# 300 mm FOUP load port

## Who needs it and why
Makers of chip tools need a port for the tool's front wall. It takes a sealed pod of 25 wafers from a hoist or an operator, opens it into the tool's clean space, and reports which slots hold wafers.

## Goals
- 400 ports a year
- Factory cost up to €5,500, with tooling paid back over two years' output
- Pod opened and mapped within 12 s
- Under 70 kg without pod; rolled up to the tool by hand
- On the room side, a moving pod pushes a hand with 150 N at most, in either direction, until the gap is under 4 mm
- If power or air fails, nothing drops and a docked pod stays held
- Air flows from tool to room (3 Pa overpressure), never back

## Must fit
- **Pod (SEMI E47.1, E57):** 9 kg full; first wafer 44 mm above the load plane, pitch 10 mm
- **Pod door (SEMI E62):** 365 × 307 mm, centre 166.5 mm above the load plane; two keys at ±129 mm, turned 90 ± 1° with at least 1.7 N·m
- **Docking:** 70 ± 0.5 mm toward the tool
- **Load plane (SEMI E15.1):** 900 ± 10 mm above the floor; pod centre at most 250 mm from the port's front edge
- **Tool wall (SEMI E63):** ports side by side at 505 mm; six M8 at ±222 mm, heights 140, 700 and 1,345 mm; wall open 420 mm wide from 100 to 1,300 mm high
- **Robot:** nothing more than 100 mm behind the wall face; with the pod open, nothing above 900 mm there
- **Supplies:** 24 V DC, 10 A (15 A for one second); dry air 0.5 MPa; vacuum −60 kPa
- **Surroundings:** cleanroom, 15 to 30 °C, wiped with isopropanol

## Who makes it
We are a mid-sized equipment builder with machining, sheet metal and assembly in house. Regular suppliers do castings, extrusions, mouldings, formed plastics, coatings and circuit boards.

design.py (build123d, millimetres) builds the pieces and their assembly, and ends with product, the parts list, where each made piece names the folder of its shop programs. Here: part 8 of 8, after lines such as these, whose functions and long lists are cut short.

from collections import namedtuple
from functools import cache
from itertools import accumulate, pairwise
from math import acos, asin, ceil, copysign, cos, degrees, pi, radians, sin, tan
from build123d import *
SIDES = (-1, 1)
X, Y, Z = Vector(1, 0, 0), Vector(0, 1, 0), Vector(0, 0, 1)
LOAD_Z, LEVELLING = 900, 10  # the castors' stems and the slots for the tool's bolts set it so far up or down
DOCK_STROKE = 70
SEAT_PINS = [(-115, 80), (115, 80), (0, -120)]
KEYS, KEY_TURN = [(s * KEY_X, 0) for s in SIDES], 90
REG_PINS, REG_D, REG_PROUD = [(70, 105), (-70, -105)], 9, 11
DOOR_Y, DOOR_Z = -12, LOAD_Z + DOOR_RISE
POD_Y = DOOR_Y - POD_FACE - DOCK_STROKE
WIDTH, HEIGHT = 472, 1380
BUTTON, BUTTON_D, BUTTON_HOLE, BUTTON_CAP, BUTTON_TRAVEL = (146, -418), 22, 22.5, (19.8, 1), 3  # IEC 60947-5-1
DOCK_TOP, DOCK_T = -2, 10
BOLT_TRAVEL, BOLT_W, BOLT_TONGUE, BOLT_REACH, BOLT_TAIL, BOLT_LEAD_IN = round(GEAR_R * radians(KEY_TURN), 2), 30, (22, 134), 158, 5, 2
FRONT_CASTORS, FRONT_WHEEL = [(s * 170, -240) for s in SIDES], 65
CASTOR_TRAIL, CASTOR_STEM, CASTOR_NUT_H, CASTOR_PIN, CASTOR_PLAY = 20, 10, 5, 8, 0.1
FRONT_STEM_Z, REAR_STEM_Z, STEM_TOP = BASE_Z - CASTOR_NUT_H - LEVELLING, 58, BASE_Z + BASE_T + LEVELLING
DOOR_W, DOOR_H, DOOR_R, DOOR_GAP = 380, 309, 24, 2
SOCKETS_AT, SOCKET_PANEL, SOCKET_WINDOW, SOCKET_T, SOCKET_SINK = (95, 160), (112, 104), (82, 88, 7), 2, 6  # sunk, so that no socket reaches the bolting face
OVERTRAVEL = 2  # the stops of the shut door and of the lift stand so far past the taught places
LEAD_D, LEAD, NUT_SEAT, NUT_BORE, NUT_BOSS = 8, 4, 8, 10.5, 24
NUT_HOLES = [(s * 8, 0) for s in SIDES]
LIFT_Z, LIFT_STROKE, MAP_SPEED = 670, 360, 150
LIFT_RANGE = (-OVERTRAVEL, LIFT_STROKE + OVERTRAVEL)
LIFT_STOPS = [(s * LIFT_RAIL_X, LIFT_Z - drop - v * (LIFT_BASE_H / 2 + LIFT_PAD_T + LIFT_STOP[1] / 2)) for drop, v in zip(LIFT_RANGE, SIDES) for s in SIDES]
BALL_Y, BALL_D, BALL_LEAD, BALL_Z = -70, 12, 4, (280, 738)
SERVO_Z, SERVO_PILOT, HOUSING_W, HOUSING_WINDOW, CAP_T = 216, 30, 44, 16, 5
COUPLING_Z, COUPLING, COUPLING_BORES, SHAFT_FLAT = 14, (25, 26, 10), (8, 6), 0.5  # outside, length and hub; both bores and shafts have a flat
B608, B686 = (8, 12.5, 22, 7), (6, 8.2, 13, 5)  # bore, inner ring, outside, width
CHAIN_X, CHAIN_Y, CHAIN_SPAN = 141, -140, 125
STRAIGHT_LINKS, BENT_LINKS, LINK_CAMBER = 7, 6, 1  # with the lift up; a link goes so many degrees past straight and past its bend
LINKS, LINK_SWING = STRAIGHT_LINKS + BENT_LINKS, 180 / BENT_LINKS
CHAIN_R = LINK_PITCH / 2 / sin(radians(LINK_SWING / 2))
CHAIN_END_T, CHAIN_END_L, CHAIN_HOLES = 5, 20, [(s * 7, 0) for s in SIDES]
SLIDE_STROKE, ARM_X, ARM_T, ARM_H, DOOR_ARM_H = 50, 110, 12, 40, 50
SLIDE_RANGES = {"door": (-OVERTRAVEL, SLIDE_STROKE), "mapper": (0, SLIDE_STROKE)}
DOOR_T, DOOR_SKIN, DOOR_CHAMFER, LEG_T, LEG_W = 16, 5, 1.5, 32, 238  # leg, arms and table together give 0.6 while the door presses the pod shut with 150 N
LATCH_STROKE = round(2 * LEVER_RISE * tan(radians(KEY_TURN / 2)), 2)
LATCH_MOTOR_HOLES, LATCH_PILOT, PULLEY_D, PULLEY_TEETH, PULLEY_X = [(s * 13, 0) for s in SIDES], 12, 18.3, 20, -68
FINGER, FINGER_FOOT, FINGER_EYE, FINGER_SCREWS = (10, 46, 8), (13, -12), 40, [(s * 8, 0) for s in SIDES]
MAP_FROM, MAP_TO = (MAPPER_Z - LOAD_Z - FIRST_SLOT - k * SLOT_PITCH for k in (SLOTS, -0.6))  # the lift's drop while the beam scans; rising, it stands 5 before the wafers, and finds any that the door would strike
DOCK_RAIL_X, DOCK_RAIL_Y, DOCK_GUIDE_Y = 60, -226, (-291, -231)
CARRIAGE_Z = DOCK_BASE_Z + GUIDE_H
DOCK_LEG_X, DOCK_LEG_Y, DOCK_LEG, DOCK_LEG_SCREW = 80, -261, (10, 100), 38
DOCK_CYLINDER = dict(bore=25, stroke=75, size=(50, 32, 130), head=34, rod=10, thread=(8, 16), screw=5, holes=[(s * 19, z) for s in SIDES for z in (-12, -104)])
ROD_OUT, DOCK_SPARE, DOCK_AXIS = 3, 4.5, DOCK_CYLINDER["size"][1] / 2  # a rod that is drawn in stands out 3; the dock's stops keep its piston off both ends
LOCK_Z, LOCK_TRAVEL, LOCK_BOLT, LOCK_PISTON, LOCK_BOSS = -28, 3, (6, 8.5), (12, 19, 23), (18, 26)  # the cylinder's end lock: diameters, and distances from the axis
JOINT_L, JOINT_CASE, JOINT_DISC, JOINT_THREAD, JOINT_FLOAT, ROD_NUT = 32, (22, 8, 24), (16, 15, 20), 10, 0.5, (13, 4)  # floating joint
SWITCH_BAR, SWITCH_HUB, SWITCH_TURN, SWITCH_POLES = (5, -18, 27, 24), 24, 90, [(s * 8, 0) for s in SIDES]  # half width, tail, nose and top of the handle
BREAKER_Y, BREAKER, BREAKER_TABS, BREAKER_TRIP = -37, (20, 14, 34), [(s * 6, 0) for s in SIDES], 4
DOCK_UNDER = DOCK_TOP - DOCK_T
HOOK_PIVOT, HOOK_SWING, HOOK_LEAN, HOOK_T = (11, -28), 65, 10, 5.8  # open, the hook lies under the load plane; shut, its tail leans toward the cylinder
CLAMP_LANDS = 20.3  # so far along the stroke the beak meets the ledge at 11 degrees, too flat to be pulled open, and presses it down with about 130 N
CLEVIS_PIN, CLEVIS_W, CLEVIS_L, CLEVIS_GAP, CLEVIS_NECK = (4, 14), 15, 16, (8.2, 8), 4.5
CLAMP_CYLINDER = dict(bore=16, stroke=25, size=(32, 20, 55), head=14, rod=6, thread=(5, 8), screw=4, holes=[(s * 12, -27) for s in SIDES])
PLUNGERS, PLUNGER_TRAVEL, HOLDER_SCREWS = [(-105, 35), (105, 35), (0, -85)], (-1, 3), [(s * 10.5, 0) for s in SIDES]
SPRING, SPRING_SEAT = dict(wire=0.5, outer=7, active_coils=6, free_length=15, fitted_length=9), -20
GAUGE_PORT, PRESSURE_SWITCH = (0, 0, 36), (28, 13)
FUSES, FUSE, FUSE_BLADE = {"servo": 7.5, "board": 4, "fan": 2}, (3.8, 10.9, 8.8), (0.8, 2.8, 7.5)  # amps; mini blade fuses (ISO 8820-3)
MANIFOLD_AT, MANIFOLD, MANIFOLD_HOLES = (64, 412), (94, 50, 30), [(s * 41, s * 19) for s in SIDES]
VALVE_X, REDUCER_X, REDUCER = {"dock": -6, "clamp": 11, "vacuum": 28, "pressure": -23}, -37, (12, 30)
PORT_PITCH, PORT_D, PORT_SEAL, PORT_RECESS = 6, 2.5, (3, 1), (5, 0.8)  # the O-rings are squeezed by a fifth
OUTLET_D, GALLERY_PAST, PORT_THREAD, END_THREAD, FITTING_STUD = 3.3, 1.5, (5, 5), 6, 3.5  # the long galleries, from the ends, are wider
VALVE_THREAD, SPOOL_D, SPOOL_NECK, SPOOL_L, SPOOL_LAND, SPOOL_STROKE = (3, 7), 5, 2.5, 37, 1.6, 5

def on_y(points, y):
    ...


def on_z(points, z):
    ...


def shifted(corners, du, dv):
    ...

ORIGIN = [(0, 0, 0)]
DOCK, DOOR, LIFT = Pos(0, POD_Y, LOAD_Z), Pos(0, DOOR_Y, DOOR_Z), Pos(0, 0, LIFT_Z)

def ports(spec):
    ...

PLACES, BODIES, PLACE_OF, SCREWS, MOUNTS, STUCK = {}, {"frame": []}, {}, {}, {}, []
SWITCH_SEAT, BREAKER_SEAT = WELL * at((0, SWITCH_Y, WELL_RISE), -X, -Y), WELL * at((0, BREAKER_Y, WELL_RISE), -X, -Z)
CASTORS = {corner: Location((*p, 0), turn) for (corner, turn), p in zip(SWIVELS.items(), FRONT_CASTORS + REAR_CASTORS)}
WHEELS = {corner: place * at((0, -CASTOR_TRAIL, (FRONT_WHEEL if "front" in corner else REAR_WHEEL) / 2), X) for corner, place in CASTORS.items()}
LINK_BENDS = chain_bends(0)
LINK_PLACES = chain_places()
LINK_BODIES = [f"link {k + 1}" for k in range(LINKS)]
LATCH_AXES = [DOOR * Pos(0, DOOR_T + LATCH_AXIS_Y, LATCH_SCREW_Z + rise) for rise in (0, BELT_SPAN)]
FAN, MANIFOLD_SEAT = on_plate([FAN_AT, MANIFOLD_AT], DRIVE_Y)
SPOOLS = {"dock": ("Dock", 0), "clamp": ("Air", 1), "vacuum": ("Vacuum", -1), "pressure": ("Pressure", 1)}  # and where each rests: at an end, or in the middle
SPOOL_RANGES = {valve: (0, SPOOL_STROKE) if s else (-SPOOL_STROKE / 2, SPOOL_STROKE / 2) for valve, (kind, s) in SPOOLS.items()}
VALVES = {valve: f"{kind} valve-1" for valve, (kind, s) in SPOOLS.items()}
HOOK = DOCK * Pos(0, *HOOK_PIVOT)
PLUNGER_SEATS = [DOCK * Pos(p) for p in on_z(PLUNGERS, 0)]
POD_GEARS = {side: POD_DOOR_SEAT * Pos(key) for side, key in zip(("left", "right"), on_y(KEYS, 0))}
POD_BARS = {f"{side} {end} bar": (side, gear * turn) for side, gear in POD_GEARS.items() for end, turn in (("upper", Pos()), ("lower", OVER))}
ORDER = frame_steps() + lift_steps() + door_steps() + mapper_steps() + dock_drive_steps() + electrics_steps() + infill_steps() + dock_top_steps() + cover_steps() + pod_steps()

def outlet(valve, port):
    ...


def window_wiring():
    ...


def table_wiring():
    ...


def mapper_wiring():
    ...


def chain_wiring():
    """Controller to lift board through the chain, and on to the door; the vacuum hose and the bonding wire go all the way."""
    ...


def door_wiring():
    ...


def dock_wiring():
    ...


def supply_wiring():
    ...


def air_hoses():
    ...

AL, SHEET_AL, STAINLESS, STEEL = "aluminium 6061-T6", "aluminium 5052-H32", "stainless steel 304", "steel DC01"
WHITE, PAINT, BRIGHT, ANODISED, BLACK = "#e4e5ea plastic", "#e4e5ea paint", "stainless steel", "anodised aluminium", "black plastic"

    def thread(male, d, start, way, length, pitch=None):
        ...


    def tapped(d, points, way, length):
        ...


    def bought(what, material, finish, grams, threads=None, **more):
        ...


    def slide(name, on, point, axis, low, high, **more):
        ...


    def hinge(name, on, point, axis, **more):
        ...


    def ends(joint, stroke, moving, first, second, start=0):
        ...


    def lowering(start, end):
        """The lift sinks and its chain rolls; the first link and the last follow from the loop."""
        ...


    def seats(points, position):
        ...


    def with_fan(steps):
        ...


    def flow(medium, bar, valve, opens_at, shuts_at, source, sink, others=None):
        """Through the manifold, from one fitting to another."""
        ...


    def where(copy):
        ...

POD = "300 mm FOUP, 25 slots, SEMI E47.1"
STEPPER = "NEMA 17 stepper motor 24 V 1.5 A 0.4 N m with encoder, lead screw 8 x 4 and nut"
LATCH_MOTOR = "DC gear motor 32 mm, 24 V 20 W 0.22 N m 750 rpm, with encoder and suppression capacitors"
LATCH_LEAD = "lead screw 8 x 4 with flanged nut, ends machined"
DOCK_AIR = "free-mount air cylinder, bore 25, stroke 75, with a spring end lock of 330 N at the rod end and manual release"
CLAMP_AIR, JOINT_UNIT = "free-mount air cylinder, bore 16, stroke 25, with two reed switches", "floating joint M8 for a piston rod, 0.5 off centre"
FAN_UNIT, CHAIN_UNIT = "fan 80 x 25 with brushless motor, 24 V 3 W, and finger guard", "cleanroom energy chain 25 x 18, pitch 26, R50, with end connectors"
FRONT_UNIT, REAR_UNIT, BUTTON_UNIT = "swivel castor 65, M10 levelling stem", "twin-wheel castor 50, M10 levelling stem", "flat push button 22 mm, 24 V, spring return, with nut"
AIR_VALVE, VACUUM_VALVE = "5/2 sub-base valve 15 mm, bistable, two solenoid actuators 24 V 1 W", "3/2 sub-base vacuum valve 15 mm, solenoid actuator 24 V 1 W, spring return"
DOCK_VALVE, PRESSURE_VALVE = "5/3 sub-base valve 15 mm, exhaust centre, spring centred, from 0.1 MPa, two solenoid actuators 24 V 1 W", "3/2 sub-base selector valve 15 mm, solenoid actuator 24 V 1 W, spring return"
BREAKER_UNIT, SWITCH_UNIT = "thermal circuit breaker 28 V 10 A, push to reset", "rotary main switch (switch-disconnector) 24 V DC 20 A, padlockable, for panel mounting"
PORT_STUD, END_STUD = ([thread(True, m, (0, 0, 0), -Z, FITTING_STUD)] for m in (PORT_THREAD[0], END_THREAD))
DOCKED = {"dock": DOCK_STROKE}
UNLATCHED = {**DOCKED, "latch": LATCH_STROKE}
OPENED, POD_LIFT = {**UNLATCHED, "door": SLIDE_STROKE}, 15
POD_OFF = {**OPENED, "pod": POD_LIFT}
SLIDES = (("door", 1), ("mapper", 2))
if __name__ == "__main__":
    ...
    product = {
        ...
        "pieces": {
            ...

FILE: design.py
            "Slide lead nut": bought(STEPPER, "bronze CuSn12", "bronze", 12, tapped(3, on_z(NUT_HOLES, 0), -Z, 4)),
            "Latch motor": bought(LATCH_MOTOR, "steel C45", "zinc steel", 200, tapped(3, on_z(LATCH_MOTOR_HOLES, 0), -Z, 7)),
            "Latch motor shaft": bought(LATCH_MOTOR, "steel C45", BRIGHT, 90),
            "Latch lead screw": bought(LATCH_LEAD, STAINLESS, BRIGHT, 45),
            "Latch lead nut": bought(LATCH_LEAD, "bronze CuSn12", "bronze", 12, tapped(3, on_z(NUT_HOLES, 0), -Z, 4)),
            "Pulley": bought("timing pulley 3M, 20 teeth, bore 6", AL, ANODISED, 8, tapped(3, [(7, 0, 3)], -X, 4)),
            "Latch belt": bought("toothed belt 150-3M, 6 wide", "rubber PU", "black rubber", 3),
            "Dock cylinder": bought(DOCK_AIR, AL, ANODISED, 430, tapped(5, ports(DOCK_CYLINDER), -X, 5)),
            "Dock piston rod": bought(DOCK_AIR, STAINLESS, "chrome", 100, [thread(True, 8, (0, 0, ROD_OUT), Z, DOCK_CYLINDER["thread"][1])]),
            "Dock lock bolt": bought(DOCK_AIR, "stainless steel 440C", BRIGHT, 5),
            "Floating joint case": bought(JOINT_UNIT, STAINLESS, BRIGHT, 40, tapped(8, ORIGIN, Z, JOINT_THREAD + 2)),
            "Floating joint stud": bought(JOINT_UNIT, STAINLESS, BRIGHT, 20, [thread(True, 8, (0, 0, JOINT_L), Z, JOINT_THREAD)]),
            "Clamp cylinder": bought(CLAMP_AIR, AL, ANODISED, 74, tapped(5, ports(CLAMP_CYLINDER), -X, 5)),
            "Clamp piston rod": bought(CLAMP_AIR, STAINLESS, "chrome", 17, [thread(True, 5, (0, 0, ROD_OUT), Z, 8)]),
            "Throttle": bought("throttle elbow, metering in and out, M5 to 4 mm hose", "PBT-GF30", "light grey plastic", 5, PORT_STUD),
            **{name: bought("push-in elbow, M5 to 4 mm hose", "PBT-GF30", "light grey plastic", 4, PORT_STUD) for name in ("Vacuum elbow", "Air elbow")},
            "Vacuum tee": bought("push-in branch tee, M5 to two 4 mm hoses", "PBT-GF30", "light grey plastic", 5, PORT_STUD),
            "Bulkhead union": bought("push-in bulkhead union, 6 mm hose", "brass C360", "nickel", 20, [thread(True, 12, (0, 0, 0), -Z, 18, 1)]),
            "Outlet fitting": bought("straight push-in fitting with hexagon socket and seal, M5 to 4 mm hose", "brass C360", "nickel", 3, PORT_STUD),
            "Inlet fitting": bought("straight push-in fitting with hexagon socket and seal, M5 to 6 mm hose", "brass C360", "nickel", 4, PORT_STUD),
            "Blanking plug": bought("blanking plug M6 with hexagon socket and seal", "brass C360", "nickel", 1.6, END_STUD),
            "Silencer": bought("sintered silencer M6", "bronze CuSn12", "bronze", 3, END_STUD),
            "Port seal": {"bought": "ORING 3x1", "material": "rubber NBR"},
            "Reducer": bought("in-line miniature pressure regulator, preset 0.15 MPa, relieving, M5 to 4 mm hose", "brass C360", "nickel", 16, PORT_STUD),
            "Check valve": bought("push-in check valve, 6 mm hose to M5", "brass C360", "nickel", 12, PORT_STUD),
            "Dock valve": bought(DOCK_VALVE, AL, "light grey plastic", 44),
            "Dock spool": bought(DOCK_VALVE, AL, ANODISED, 1),
            "Pressure valve": bought(PRESSURE_VALVE, AL, "light grey plastic", 38),
            "Pressure spool": bought(PRESSURE_VALVE, AL, ANODISED, 1),
            "Air valve": bought(AIR_VALVE, AL, "light grey plastic", 42),
            "Air spool": bought(AIR_VALVE, AL, ANODISED, 1),
            "Vacuum valve": bought(VACUUM_VALVE, AL, "light grey plastic", 38),
            "Vacuum spool": bought(VACUUM_VALVE, AL, ANODISED, 1),
            "Regulator": bought("filter regulator 0.1 to 0.7 MPa with gauge port", AL, "light grey paint", 115, tapped(PORT_THREAD[0], [GAUGE_PORT], -Z, PORT_THREAD[1])),
            "Pressure switch": bought("pressure switch 24 V with display, 0 to 1 MPa, set to 0.4, M5, with lead", "PBT-GF30", "dark grey plastic", 20, PORT_STUD),
            "Vacuum switch": bought("in-line vacuum switch 24 V, 0 to -100 kPa", "PBT-GF30", "dark grey plastic", 40),
            "Servo drive": bought("servo drive 24 V 10 A with brake output", AL, "black paint", 280),
            "DIN rail": bought("DIN rail 35 x 7.5, 92 long", STEEL, "zinc steel", 31),
            "Earth terminal": bought("DIN rail earth terminal 4 mm2", "PA6", "#8fb83a plastic", 13),
            "Fuse terminal": bought("DIN rail fuse terminal 4 mm2 for a mini blade fuse, 32 V 15 A", "PA6", "dark grey plastic", 12),
            "Through terminal": bought("DIN rail terminal 4 mm2, 32 A", "PA6", "#3a6fc0 plastic", 9),
            "End clamp": bought("DIN rail end clamp, snap-on", "PA6", "grey plastic", 5),
            "Jumper bar": bought("plug-in jumper bar, 3 ways, 32 A", "copper ETP", "#c0281e plastic", 2),
            **{f"Blade fuse {amps} A": bought(f"mini blade fuse 32 V {amps} A", "PA6", f"{colour} plastic", 0.5) for amps, colour in zip(FUSES.values(), ("#7a4a2a", "#e89ab0", "grey"))},
            "Fan": bought(FAN_UNIT, "PBT-GF30", BLACK, 55),
            "Fan rotor": bought(FAN_UNIT, "PBT-GF30", BLACK, 30),
            "Cable chain foot": bought(CHAIN_UNIT, "PA6-GF30", BLACK, 8),
            "Chain link": bought(CHAIN_UNIT, "PA6-GF30", BLACK, 5),
            "Cable chain end": bought(CHAIN_UNIT, "PA6-GF30", BLACK, 8, tapped(4, on_y(shifted(CHAIN_HOLES, 0, CHAIN_END_L / 2), CHAIN_SPAN / 2 - CHAIN_R), -Y, CHAIN_END_T)),
            "Slot sensor": bought("slotted photo sensor 24 V, 5 mm gap, with lead", "PBT-GF30", BLACK, 3),
            "Window beam sensor": bought("flat through-beam sensor head 24 V, countersunk for an M3 screw, with lead", "PBT-GF30", BLACK, 2),
            "Pod sensor": bought("polarised retro-reflective photo sensor 24 V, 12 mm, range 1000 on tape, with lead", "PBT-GF30", BLACK, 4, [thread(True, 6, (0, 0, 0), -Z, 6)]),
            "Reflector": bought("self-adhesive polycarbonate microprism reflector tape 40 x 110, for polarised sensors", "PC", "light grey plastic", 2.5),
            "Fibre head": bought("through-beam fibre head M3, side exit", STAINLESS, BRIGHT, 1.5, [thread(True, 3, (0, 0, 0), -Z, FINGER[0])]),
            "Fibre amplifier": bought("fibre sensor amplifier 24 V", "PC", "dark grey plastic", 25),
            "Operator button": bought(BUTTON_UNIT, "PC", "dark grey plastic", 16, [thread(True, BUTTON_D, (0, 0, 0), -Z, 18, 1)]),
            "Operator button cap": bought(BUTTON_UNIT, "PC", "dark grey plastic", 2),
            "Operator button nut": bought(BUTTON_UNIT, "PC", BLACK, 2, [thread(False, BUTTON_D, (0, 0, 0), Z, 4, 1)]),
            "Power socket": bought("M12 power panel socket, L-coded, 4 pins and earth, 24 V 16 A", "brass C360", "nickel", 18, [thread(True, 12, (0, 0, 0), -Z, 14, 1)]),
            "Interlock socket": bought("M12 signal panel socket, A-coded, 4 pins", "brass C360", "nickel", 16, [thread(True, 12, (0, 0, 0), -Z, 14, 1)]),
            "Main switch": bought(SWITCH_UNIT, "PBT-GF30", "#e8c61e plastic", 100),
            "Main switch handle": bought(SWITCH_UNIT, "PBT-GF30", "#c0281e plastic", 14),
            "Circuit breaker": bought(BREAKER_UNIT, "PBT-GF30", BLACK, 24, [thread(True, 12, (0, 0, -SOCKET_T), Z, 10, 1)]),
            "Breaker button": bought(BREAKER_UNIT, "PBT-GF30", BLACK, 1),
            "Hoist socket": bought("D-sub 25 socket, SEMI E84", STEEL, "nickel", 12),
            "Host socket": bought("D-sub 9 socket, RS-232", STEEL, "nickel", 6),
            "Front castor": bought(FRONT_UNIT, STEEL, "zinc steel", 75),
            "Front castor stem": bought(FRONT_UNIT, STEEL, "zinc steel", 47, [thread(True, CASTOR_STEM, (0, 0, FRONT_STEM_Z), Z, STEM_TOP - FRONT_STEM_Z)]),
            "Front castor wheel": bought(FRONT_UNIT, "PA6", "dark grey plastic", 70),
            "Rear castor": bought(REAR_UNIT, "PA6-GF30", BLACK, 45),
            "Rear castor stem": bought(REAR_UNIT, STEEL, "blackened steel", 52, [thread(True, CASTOR_STEM, (0, 0, REAR_STEM_Z), Z, STEM_TOP - REAR_STEM_Z)]),
            "Rear castor wheel": bought(REAR_UNIT, "PA6", BLACK, 55),
            "Pod shell": bought(POD, "PC", "#c02808 clear plastic", 1750),
            "Pod door": bought(POD, "PC", "#54221a plastic", 800),
            "Pod latch gear": bought(POD, "acetal (POM)", "white plastic", 6),
            "Pod latch bar": bought(POD, "acetal (POM)", "white plastic", 36),
            "Pod skirt": bought(POD, "PC", "#96321e plastic", 300, prop=True),
            "Pod gasket": bought(POD, "TPE", "grey rubber", 16, prop=True),
            "Pod cushion": bought(POD, "PC ESD", "#2c2c2e plastic", 70, prop=True),
            "Pod latch cover": bought(POD, "PC", "#54221a plastic", 110, prop=True),
            "Pod base": bought(POD, "PC ESD", BLACK, 400, prop=True),
            "Pod flange": bought(POD, "PC ESD", "#2c2c2e plastic", 200, prop=True),
            "Pod handle": bought(POD, "PC ESD", "#2c2c2e plastic", 80, prop=True),
            "Pod rack left": bought(POD, "PC ESD", "#5a2418 plastic", 170, prop=True),
            "Pod rack right": bought(POD, "PC ESD", "#5a2418 plastic", 170, prop=True),
        },
        "bodies": BODIES,
        "joins": [
            *[[name, "Lamp housing-1", "glue"] for name in PLACE_OF if " lens-" in name],
            *[[f"Cross pin-{k}", f"Key lever-{k}", "press"] for k in (1, 2)],
            *[[f"Drive pin-{k}", "Link rod-1", "press"] for k in (1, 2)],
            ["Clevis pin-1", "Clamp hook-1", "press"],
            *[["Coupling-1", shaft, "clamp"] for shaft in ("Lift servo shaft-1", "Ball screw-1")],
            *[[f"Dock dowel-{k}", f"Dock riser-{k}", "press"] for k in (1, 2)],
            *[[f"Reflector-{k}", "Dock plate-1", "glue"] for k in (1, 2)],
            ["Hook bush-1", "Clamp hook-1", "press"],
            *[[f"Hole cap-{k}", "Dock base-1", "press"] for k in (1, 2)],
            *[[f"Grip-{k}", f"Grip bracket-{k}", "snap"] for k in (1, 2)],
            *[[f"Housing dowel-{k}", "Screw housing-1", "press"] for k in (1, 2)],
            *[[f"Lift pad-{k}", f"Lift stop-{k}", "glue"] for k in range(1, len(LIFT_STOPS) + 1)],
            *STUCK,
            *[[name, "DIN rail-1", "snap"] for name in PLACE_OF if " terminal-" in name or name.startswith("End clamp")],
            *[[f"Jumper bar-{k}", MOUNTS[f"{load} {pole}"], "press"] for k, pole in ((1, "fuse"), (2, "0 V")) for load in FUSES],  # plugged into spring contacts
            *[[f"Blade fuse {amps} A-1", MOUNTS[f"{load} fuse"], "press"] for load, amps in FUSES.items()],  # plugged into spring contacts
            *[[f"Datum pin-{k}", plate, "press"] for k, plate in enumerate(["Port plate-1"] * 3 + ["Lift table-1"] * 4 + ["Dock base-1"] * 2, 1)],
        ],
        "joints": [
            slide("dock", "frame", (0, DOCK_RAIL_Y, CARRIAGE_Z), Y, 0, DOCK_STROKE),
            slide("dock lock", "frame", where("Dock lock bolt-1"), Z, 0, LOCK_TRAVEL, after=DOCKED),
            slide("clamp", "dock", where("Clevis-1"), -Y, 0, CLAMP_CYLINDER["stroke"], after=POD_OFF),  # with a pod, its ledge ends the stroke
            hinge("hook", "dock", HOOK.position, -X, range=[0, HOOK_SWING]),
            # The pod brings its door onto the port door's pins and keys; the keys turn its gears, which draw the four bars out of the shell
            slide("pod", "dock", DOCK.position, Z, 0, POD_LIFT, lifts_off=True, comes_out=True, after=OPENED),
            slide("pod door", "door", where("Pod door-1"), Y, 0, DOCK_STROKE, comes_out=True),  # the shell, not the port door, guides it until it is docked
            *[hinge(f"{side} gear", "pod door", place.position, Y, range=[0, KEY_TURN]) for side, place in POD_GEARS.items()],
            *[slide(body, "pod door", place.position, -Plane(place).z_dir, 0, BOLT_TRAVEL) for body, (side, place) in POD_BARS.items()],
            *[slide(f"plunger {k}", "dock", seat.position, Z, *PLUNGER_TRAVEL, after=POD_OFF) for k, seat in enumerate(PLUNGER_SEATS, 1)],
            slide("lift", "frame", (0, BALL_Y, LIFT_Z), -Z, *LIFT_RANGE, after=OPENED),
            hinge("lift screw", "frame", where("Ball screw-1"), Z),
            *[hinge(body, on, place.position, X, range=[-LINK_CAMBER - bend, LINK_SWING + LINK_CAMBER - bend], limp=True) for body, on, place, bend in zip(LINK_BODIES, ["frame", *LINK_BODIES], LINK_PLACES, LINK_BENDS)],
            slide("door", "lift", where("Slide lead nut-1"), Y, *SLIDE_RANGES["door"], after=UNLATCHED),  # with a pod, its door's seat ends the stroke
            slide("mapper", "lift", where("Slide lead nut-2"), -Y, 0, SLIDE_STROKE, after={**OPENED, "lift": MAP_FROM}),
            *[hinge(f"{name} screw", "lift", where(f"Slide motor-{k}"), Y) for name, k in SLIDES],
            slide("latch", "door", where("Latch carriage-1"), X, 0, LATCH_STROKE, after=DOCKED),
            hinge("latch screw", "door", LATCH_AXES[0].position, X),
            hinge("latch motor", "door", LATCH_AXES[1].position, X),
            *[hinge(f"{side} key", "door", where(f"Latch key-{k}"), Y, range=[0, KEY_TURN]) for k, side in ((1, "left"), (2, "right"))],
            hinge("fan", "frame", FAN.position, Y),
            *[slide(f"{valve} valve", "frame", where(BODIES[f"{valve} valve"][0]), Z if s < 0 else -Z, *SPOOL_RANGES[valve]) for valve, (kind, s) in SPOOLS.items()],
            hinge("main switch", "frame", SWITCH_SEAT.position, -X, range=[0, SWITCH_TURN], holds_by=["Main switch-1", "Main switch handle-1"]),
            slide("breaker", "frame", BREAKER_SEAT.position, -X, 0, BREAKER_TRIP, holds_by=["Circuit breaker-1", "Breaker button-1"]),
            slide("button", "frame", where("Operator button-1"), -Z, 0, BUTTON_TRAVEL),
            *[hinge(f"{corner} swivel", "frame", place.position + Z * FRONT_WHEEL, Z) for corner, place in CASTORS.items()],
            *[hinge(f"{corner} wheel", f"{corner} swivel", axle.position, Plane(axle).z_dir) for corner, axle in WHEELS.items()],
        ],
        "stops": [
            *ends("door", SLIDE_STROKE, "Yoke-1", "Stop buffer-1", "Stop buffer-2", -OVERTRAVEL),
            *ends("mapper", SLIDE_STROKE, "Yoke-2", "Stop buffer-4", "Stop buffer-3"),
            *ends("latch", LATCH_STROKE, "Latch carriage-1", "Stop buffer-5", "Stop buffer-6"),
            *ends("dock", DOCK_STROKE, "Dock carriage-1", "Stop screw-1", "Stop screw-2"),
            *ends("dock lock", LOCK_TRAVEL, "Dock lock bolt-1", "Dock cylinder-1", "Dock cylinder-1"),
            *ends("lift", LIFT_RANGE[1], "Lift base-1", "Lift pad-1", "Lift pad-3", LIFT_RANGE[0]),
            *ends("clamp", CLAMP_CYLINDER["stroke"], "Clamp piston rod-1", "Clamp cylinder-1", "Clamp cylinder-1"),
            *[e for valve, body in VALVES.items() for e in ends(f"{valve} valve", SPOOL_RANGES[valve][1], *BODIES[f"{valve} valve"], body, body, SPOOL_RANGES[valve][0])],
            *ends("main switch", SWITCH_TURN, "Main switch handle-1", "Main switch-1", "Main switch-1"),
            *ends("breaker", BREAKER_TRIP, "Breaker button-1", "Circuit breaker-1", "Circuit breaker-1"),
            *ends("button", BUTTON_TRAVEL, "Operator button cap-1", "Operator button-1", "Operator button-1"),
            *[e for k in (1, 2, 3) for e in ends(f"plunger {k}", PLUNGER_TRAVEL[1], f"Plunger-{k}", f"Plunger holder-{k}", "Dock plate-1", PLUNGER_TRAVEL[0])],
        ],
        "loops": [
            {"between": [LINK_BODIES[-1], "lift"], "at": LINK_PLACES[-1].position, "axis": X},
            {"type": "slot", "between": ["clamp", "hook"], "at": where("Clevis pin-1") + X * CLEVIS_PIN[1] / 2, "axis": X, "along": Z},
            *[{"type": "slot", "between": [f"{side} key", "latch"], "at": where(f"Drive pin-{k}") - Y * 11, "axis": Y, "along": Plane(PLACE_OF[f"Key lever-{k}"]).x_dir} for k, side in ((1, "left"), (2, "right"))],
        ],
        "couples": [
            {"follows": "lift screw", "drive": "lift", "ratio": 360 / BALL_LEAD, "between": ["Ball screw-1", "Ball nut-1"], "unit": True},
            *[{"follows": f"{name} screw", "drive": name, "ratio": s * 360 / LEAD, "between": [f"Slide lead screw-{k}", f"Slide lead nut-{k}"], "unit": True} for s, (name, k) in zip(SIDES, SLIDES)],
            {"follows": "latch screw", "drive": "latch", "ratio": -360 / LEAD, "between": ["Latch lead screw-1", "Latch lead nut-1"], "unit": True},
            {"follows": "latch motor", "drive": "latch screw", "between": ["Pulley-2", "Pulley-1"], "belt": "Latch belt-1"},
            *[{"follows": body, "drive": f"{side} gear", "ratio": BOLT_TRAVEL / KEY_TURN, "between": [*BODIES[body], *BODIES[f"{side} gear"]]} for body, (side, place) in POD_BARS.items()],
        ],
        "followers": [
            {"joint": "pod door", "between": ["Pod door-1", "Pod shell-1", "Latch key-1", "Latch key-2"], "toward": -1},  # no spring: its bars hold it in the shell, then cups and keys on the port door
            *[{"joint": f"{side} gear", "between": [f"Pod latch gear-{k}", f"Latch key-{k}"], "pushed": True} for k, side in enumerate(POD_GEARS, 1)],
        ],
        "bends": [[f"Vacuum cup-{k}", "Pod door-1"] for k in (1, 2)],
        "springs": [{"copy": f"Plunger spring-{k}", "from": ["dock", seat.position + Z * SPRING_SEAT], "to": [f"plunger {k}", seat.position + Z * (SPRING_SEAT + SPRING["fitted_length"])]} for k, seat in enumerate(PLUNGER_SEATS, 1)],
        "drives": [
            {"joint": "dock", "by": ["Dock cylinder-1", "Dock piston rod-1"], "rated": 74, "peak": 245, "speed": 70, "brake": False},  # it docks at 0.15 MPa; on its stop 0.5 MPa holds it, and the end lock takes the door's peak
            {"joint": "dock lock", "by": ["Dock cylinder-1", "Dock lock bolt-1"], "rated": 34, "peak": 42, "speed": 60, "brake": False},  # its release piston at 0.4 and 0.5 MPa
            {"joint": "clamp", "by": ["Clamp cylinder-1", "Clamp piston rod-1"], "rated": 86, "peak": 100, "speed": 30, "brake": False},  # pull and push at 0.5 MPa
            {"joint": "latch", "by": ["Latch motor-1", "Latch motor shaft-1"], "rated": 155, "peak": 170, "speed": 50, "brake": False},  # 1.9 N m at each key; peak at the bridge's 0.94 A, which a jammed key and its pin bear
            *[{"joint": name, "by": [f"Slide motor-{k}", f"Slide lead screw-{k}"], "rated": 150, "peak": 280, "speed": 50, "brake": False} for name, k in SLIDES],
            {"joint": "lift", "by": ["Lift servo-1", "Lift servo shaft-1"], "rated": 450, "peak": 750, "speed": 200, "brake": True},  # peak at the drive's 10 A; the brake holds three times the load
            {"joint": "fan", "by": ["Fan-1", "Fan rotor-1"], "rated": 0.004, "peak": 0.008, "speed": 18000, "brake": False},
            *[{"joint": f"{valve} valve", "by": [body, *BODIES[f"{valve} valve"]], "rated": 2, "peak": 4, "speed": 400, "brake": False} for valve, body in VALVES.items()],
        ],
        "tools": [
            {"on": "Dock plate-1", "at": (0, POD_Y + 40, LOAD_Z + DOCK_TOP), "payload_kg": 9},
            {"on": "Door body-1", "at": (0, DOOR_Y, DOOR_Z), "payload_kg": 1.5},
        ],

        "carries": [{"on": [f"Locating pin-{k}" for k in (1, 2, 3)], "newtons": 90}],
        # The host's stop button cuts the 24 V: the lift's brake closes and the clamp stays as it is; a docked pod stays locked, and a dock on its way is vented and can be pushed by hand.
        # Main switch, which takes a padlock, and circuit breaker 10 A in the shelf's left side; then on the rail, fuses of 7.5 A to the servo drive, 4 A to the controller and 2 A to the fan.
        # Earth: from the rail to the port plate, the servo and the drive cover; from there to the dock plate and the lift tray, and on to the door and the mapper. Threads are kept bare.
        # Servo drive: lift servo, its brake and its encoder; step, direction, enable and alarm to the controller.
        # Robot interlock (M12): gates on the controller let lift, door and mapper run only while the robot's contact is shut, and answer only while the lift is down, the mapper back, the pod docked and clamped, and the air on.
        # Controller, through the cable chain to the lift board: door and mapper steppers with their encoders, four slot sensors, fibre amplifier; on to the door board: latch motor, encoder, two slot sensors.
        # Controller, on the frame: two lift sensors, button, valves, pressure switch, vacuum switch, host and hoist sockets; lamp board with three beam receivers and two pod sensors; sensor board with three beam emitters and two dock sensors.
        # Controller, in a loop to the dock's sensor board: three plunger sensors and the clamp's two reed switches.
        # Air: union, regulator with pressure switch, check valve, manifold; 5/2 valve to the clamp; reducer, pressure valve and 5/3 valve to the dock, which gets full pressure only while it is docked or undocks.
        # Vacuum: union, manifold, 3/2 valve, vacuum switch, cable chain, registration pins, cups.
        "cables": [],
        "harnesses": window_wiring() + table_wiring() + mapper_wiring() + chain_wiring() + door_wiring() + dock_wiring() + supply_wiring() + air_hoses(),
        "tolerances": {
            "Dock plate": {"datums": [(DOCK_LEG_X, 0, DOCK_UNDER), *on_z(SEAT_PINS[:2], DOCK_TOP - 3)], "features": seats(on_z([*SEAT_PINS, (DOCK_LEG_X, DOCK_LEG_Y - POD_Y)], DOCK_TOP - 3), 0.1)},
            "Door body": {"datums": [(0, DOOR_T, -DOOR_H / 2 + 2), *on_y(REG_PINS, DOOR_T - 3)], "features": seats(on_y(REG_PINS + KEYS, DOOR_T - 3), 0.1)},
            "Key block": {"features": seats(ORIGIN, 0.05)},
            "Screw housing": {"features": seats([(0, 0, COUPLING_Z / 2), (0, 0, BALL_Z[0] - SERVO_Z - B608[3])], 0.05)},
            "Top bracket": {"features": seats([(0, 0, B608[3] / 2)], 0.1)},
            **{name: {"features": seats([(0, 0, B686[3] / 2)], 0.1)} for name in ("Latch drive plate", "Latch end block")},
            "Manifold": {"datums": [(0, MANIFOLD[1] / 2 - 2, MANIFOLD[2])], "features": [{"at": (VALVE_X["dock"] + (PORT_D + PORT_RECESS[0]) / 4, 0, MANIFOLD[2] - PORT_RECESS[1]), "place": 0.04, "ra": 0.8}]},
        },
        "order": ORDER,
        "show": with_fan([
            {"light": True, "seconds": 0.1},
            {"move": {"button": BUTTON_TRAVEL}, "seconds": 0.15},
            {"move": {"button": 0, "clamp valve": SPOOL_STROKE}, "seconds": 0.1},
            {"move": {"clamp": CLAMP_LANDS}, "seconds": 0.7},
            {"move": {"dock valve": SPOOL_STROKE / 2}, "seconds": 0.05},
            {"move": {"dock": DOCK_STROKE}, "seconds": 1},
            {"move": {"dock lock": LOCK_TRAVEL, "pressure valve": SPOOL_STROKE, "vacuum valve": SPOOL_STROKE}, "seconds": 0.05},
            {"move": {"latch": LATCH_STROKE}, "seconds": 1},
            {"move": {"door": SLIDE_STROKE}, "seconds": 1},
            *lowering(0, MAP_FROM),
            {"move": {"mapper": SLIDE_STROKE}, "seconds": 1},
            *lowering(MAP_FROM, MAP_TO),
            {"move": {"mapper": 0}, "seconds": 1},
            *lowering(MAP_TO, LIFT_STROKE),
        ]),
        "spec": {
            "grams": 64000,  # an estimate: 60 kg of port and an empty pod of 4 kg
            "size": [WIDTH, None, HEIGHT],
            "volts": 24,
            "watts": 200,
            "bar": 5,
            "wafer": 300,
            "range_c": [15, 30],
            "flows": [*[flow("air", bar, "dock", -port * SPOOL_STROKE / 2, 0, source, outlet("dock", port), {"pressure valve": place})
                        for bar, source, place in ((1.5, "Air elbow-1", 0), (5, "Check valve-1", SPOOL_STROKE)) for port in SIDES],
                      *[flow("air", 5, "clamp", SPOOL_STROKE * (port < 0), SPOOL_STROKE * (port > 0), "Check valve-1", outlet("clamp", port)) for port in SIDES],
                      flow("vacuum", -0.6, "vacuum", SPOOL_STROKE, 0, outlet("vacuum", 1), "Inlet fitting-1")],
            "work": [{"drive": "latch", "by": "motor", "out": f"{side} key", "travel": KEY_TURN, "newtons": 1700, "rated": 155} for side in ("left", "right")],
            "mates": [["Dock plate-1", "load port", DOCK.position, Z], ["Door body-1", "port door", DOOR.position, -Y]],
        },
    }
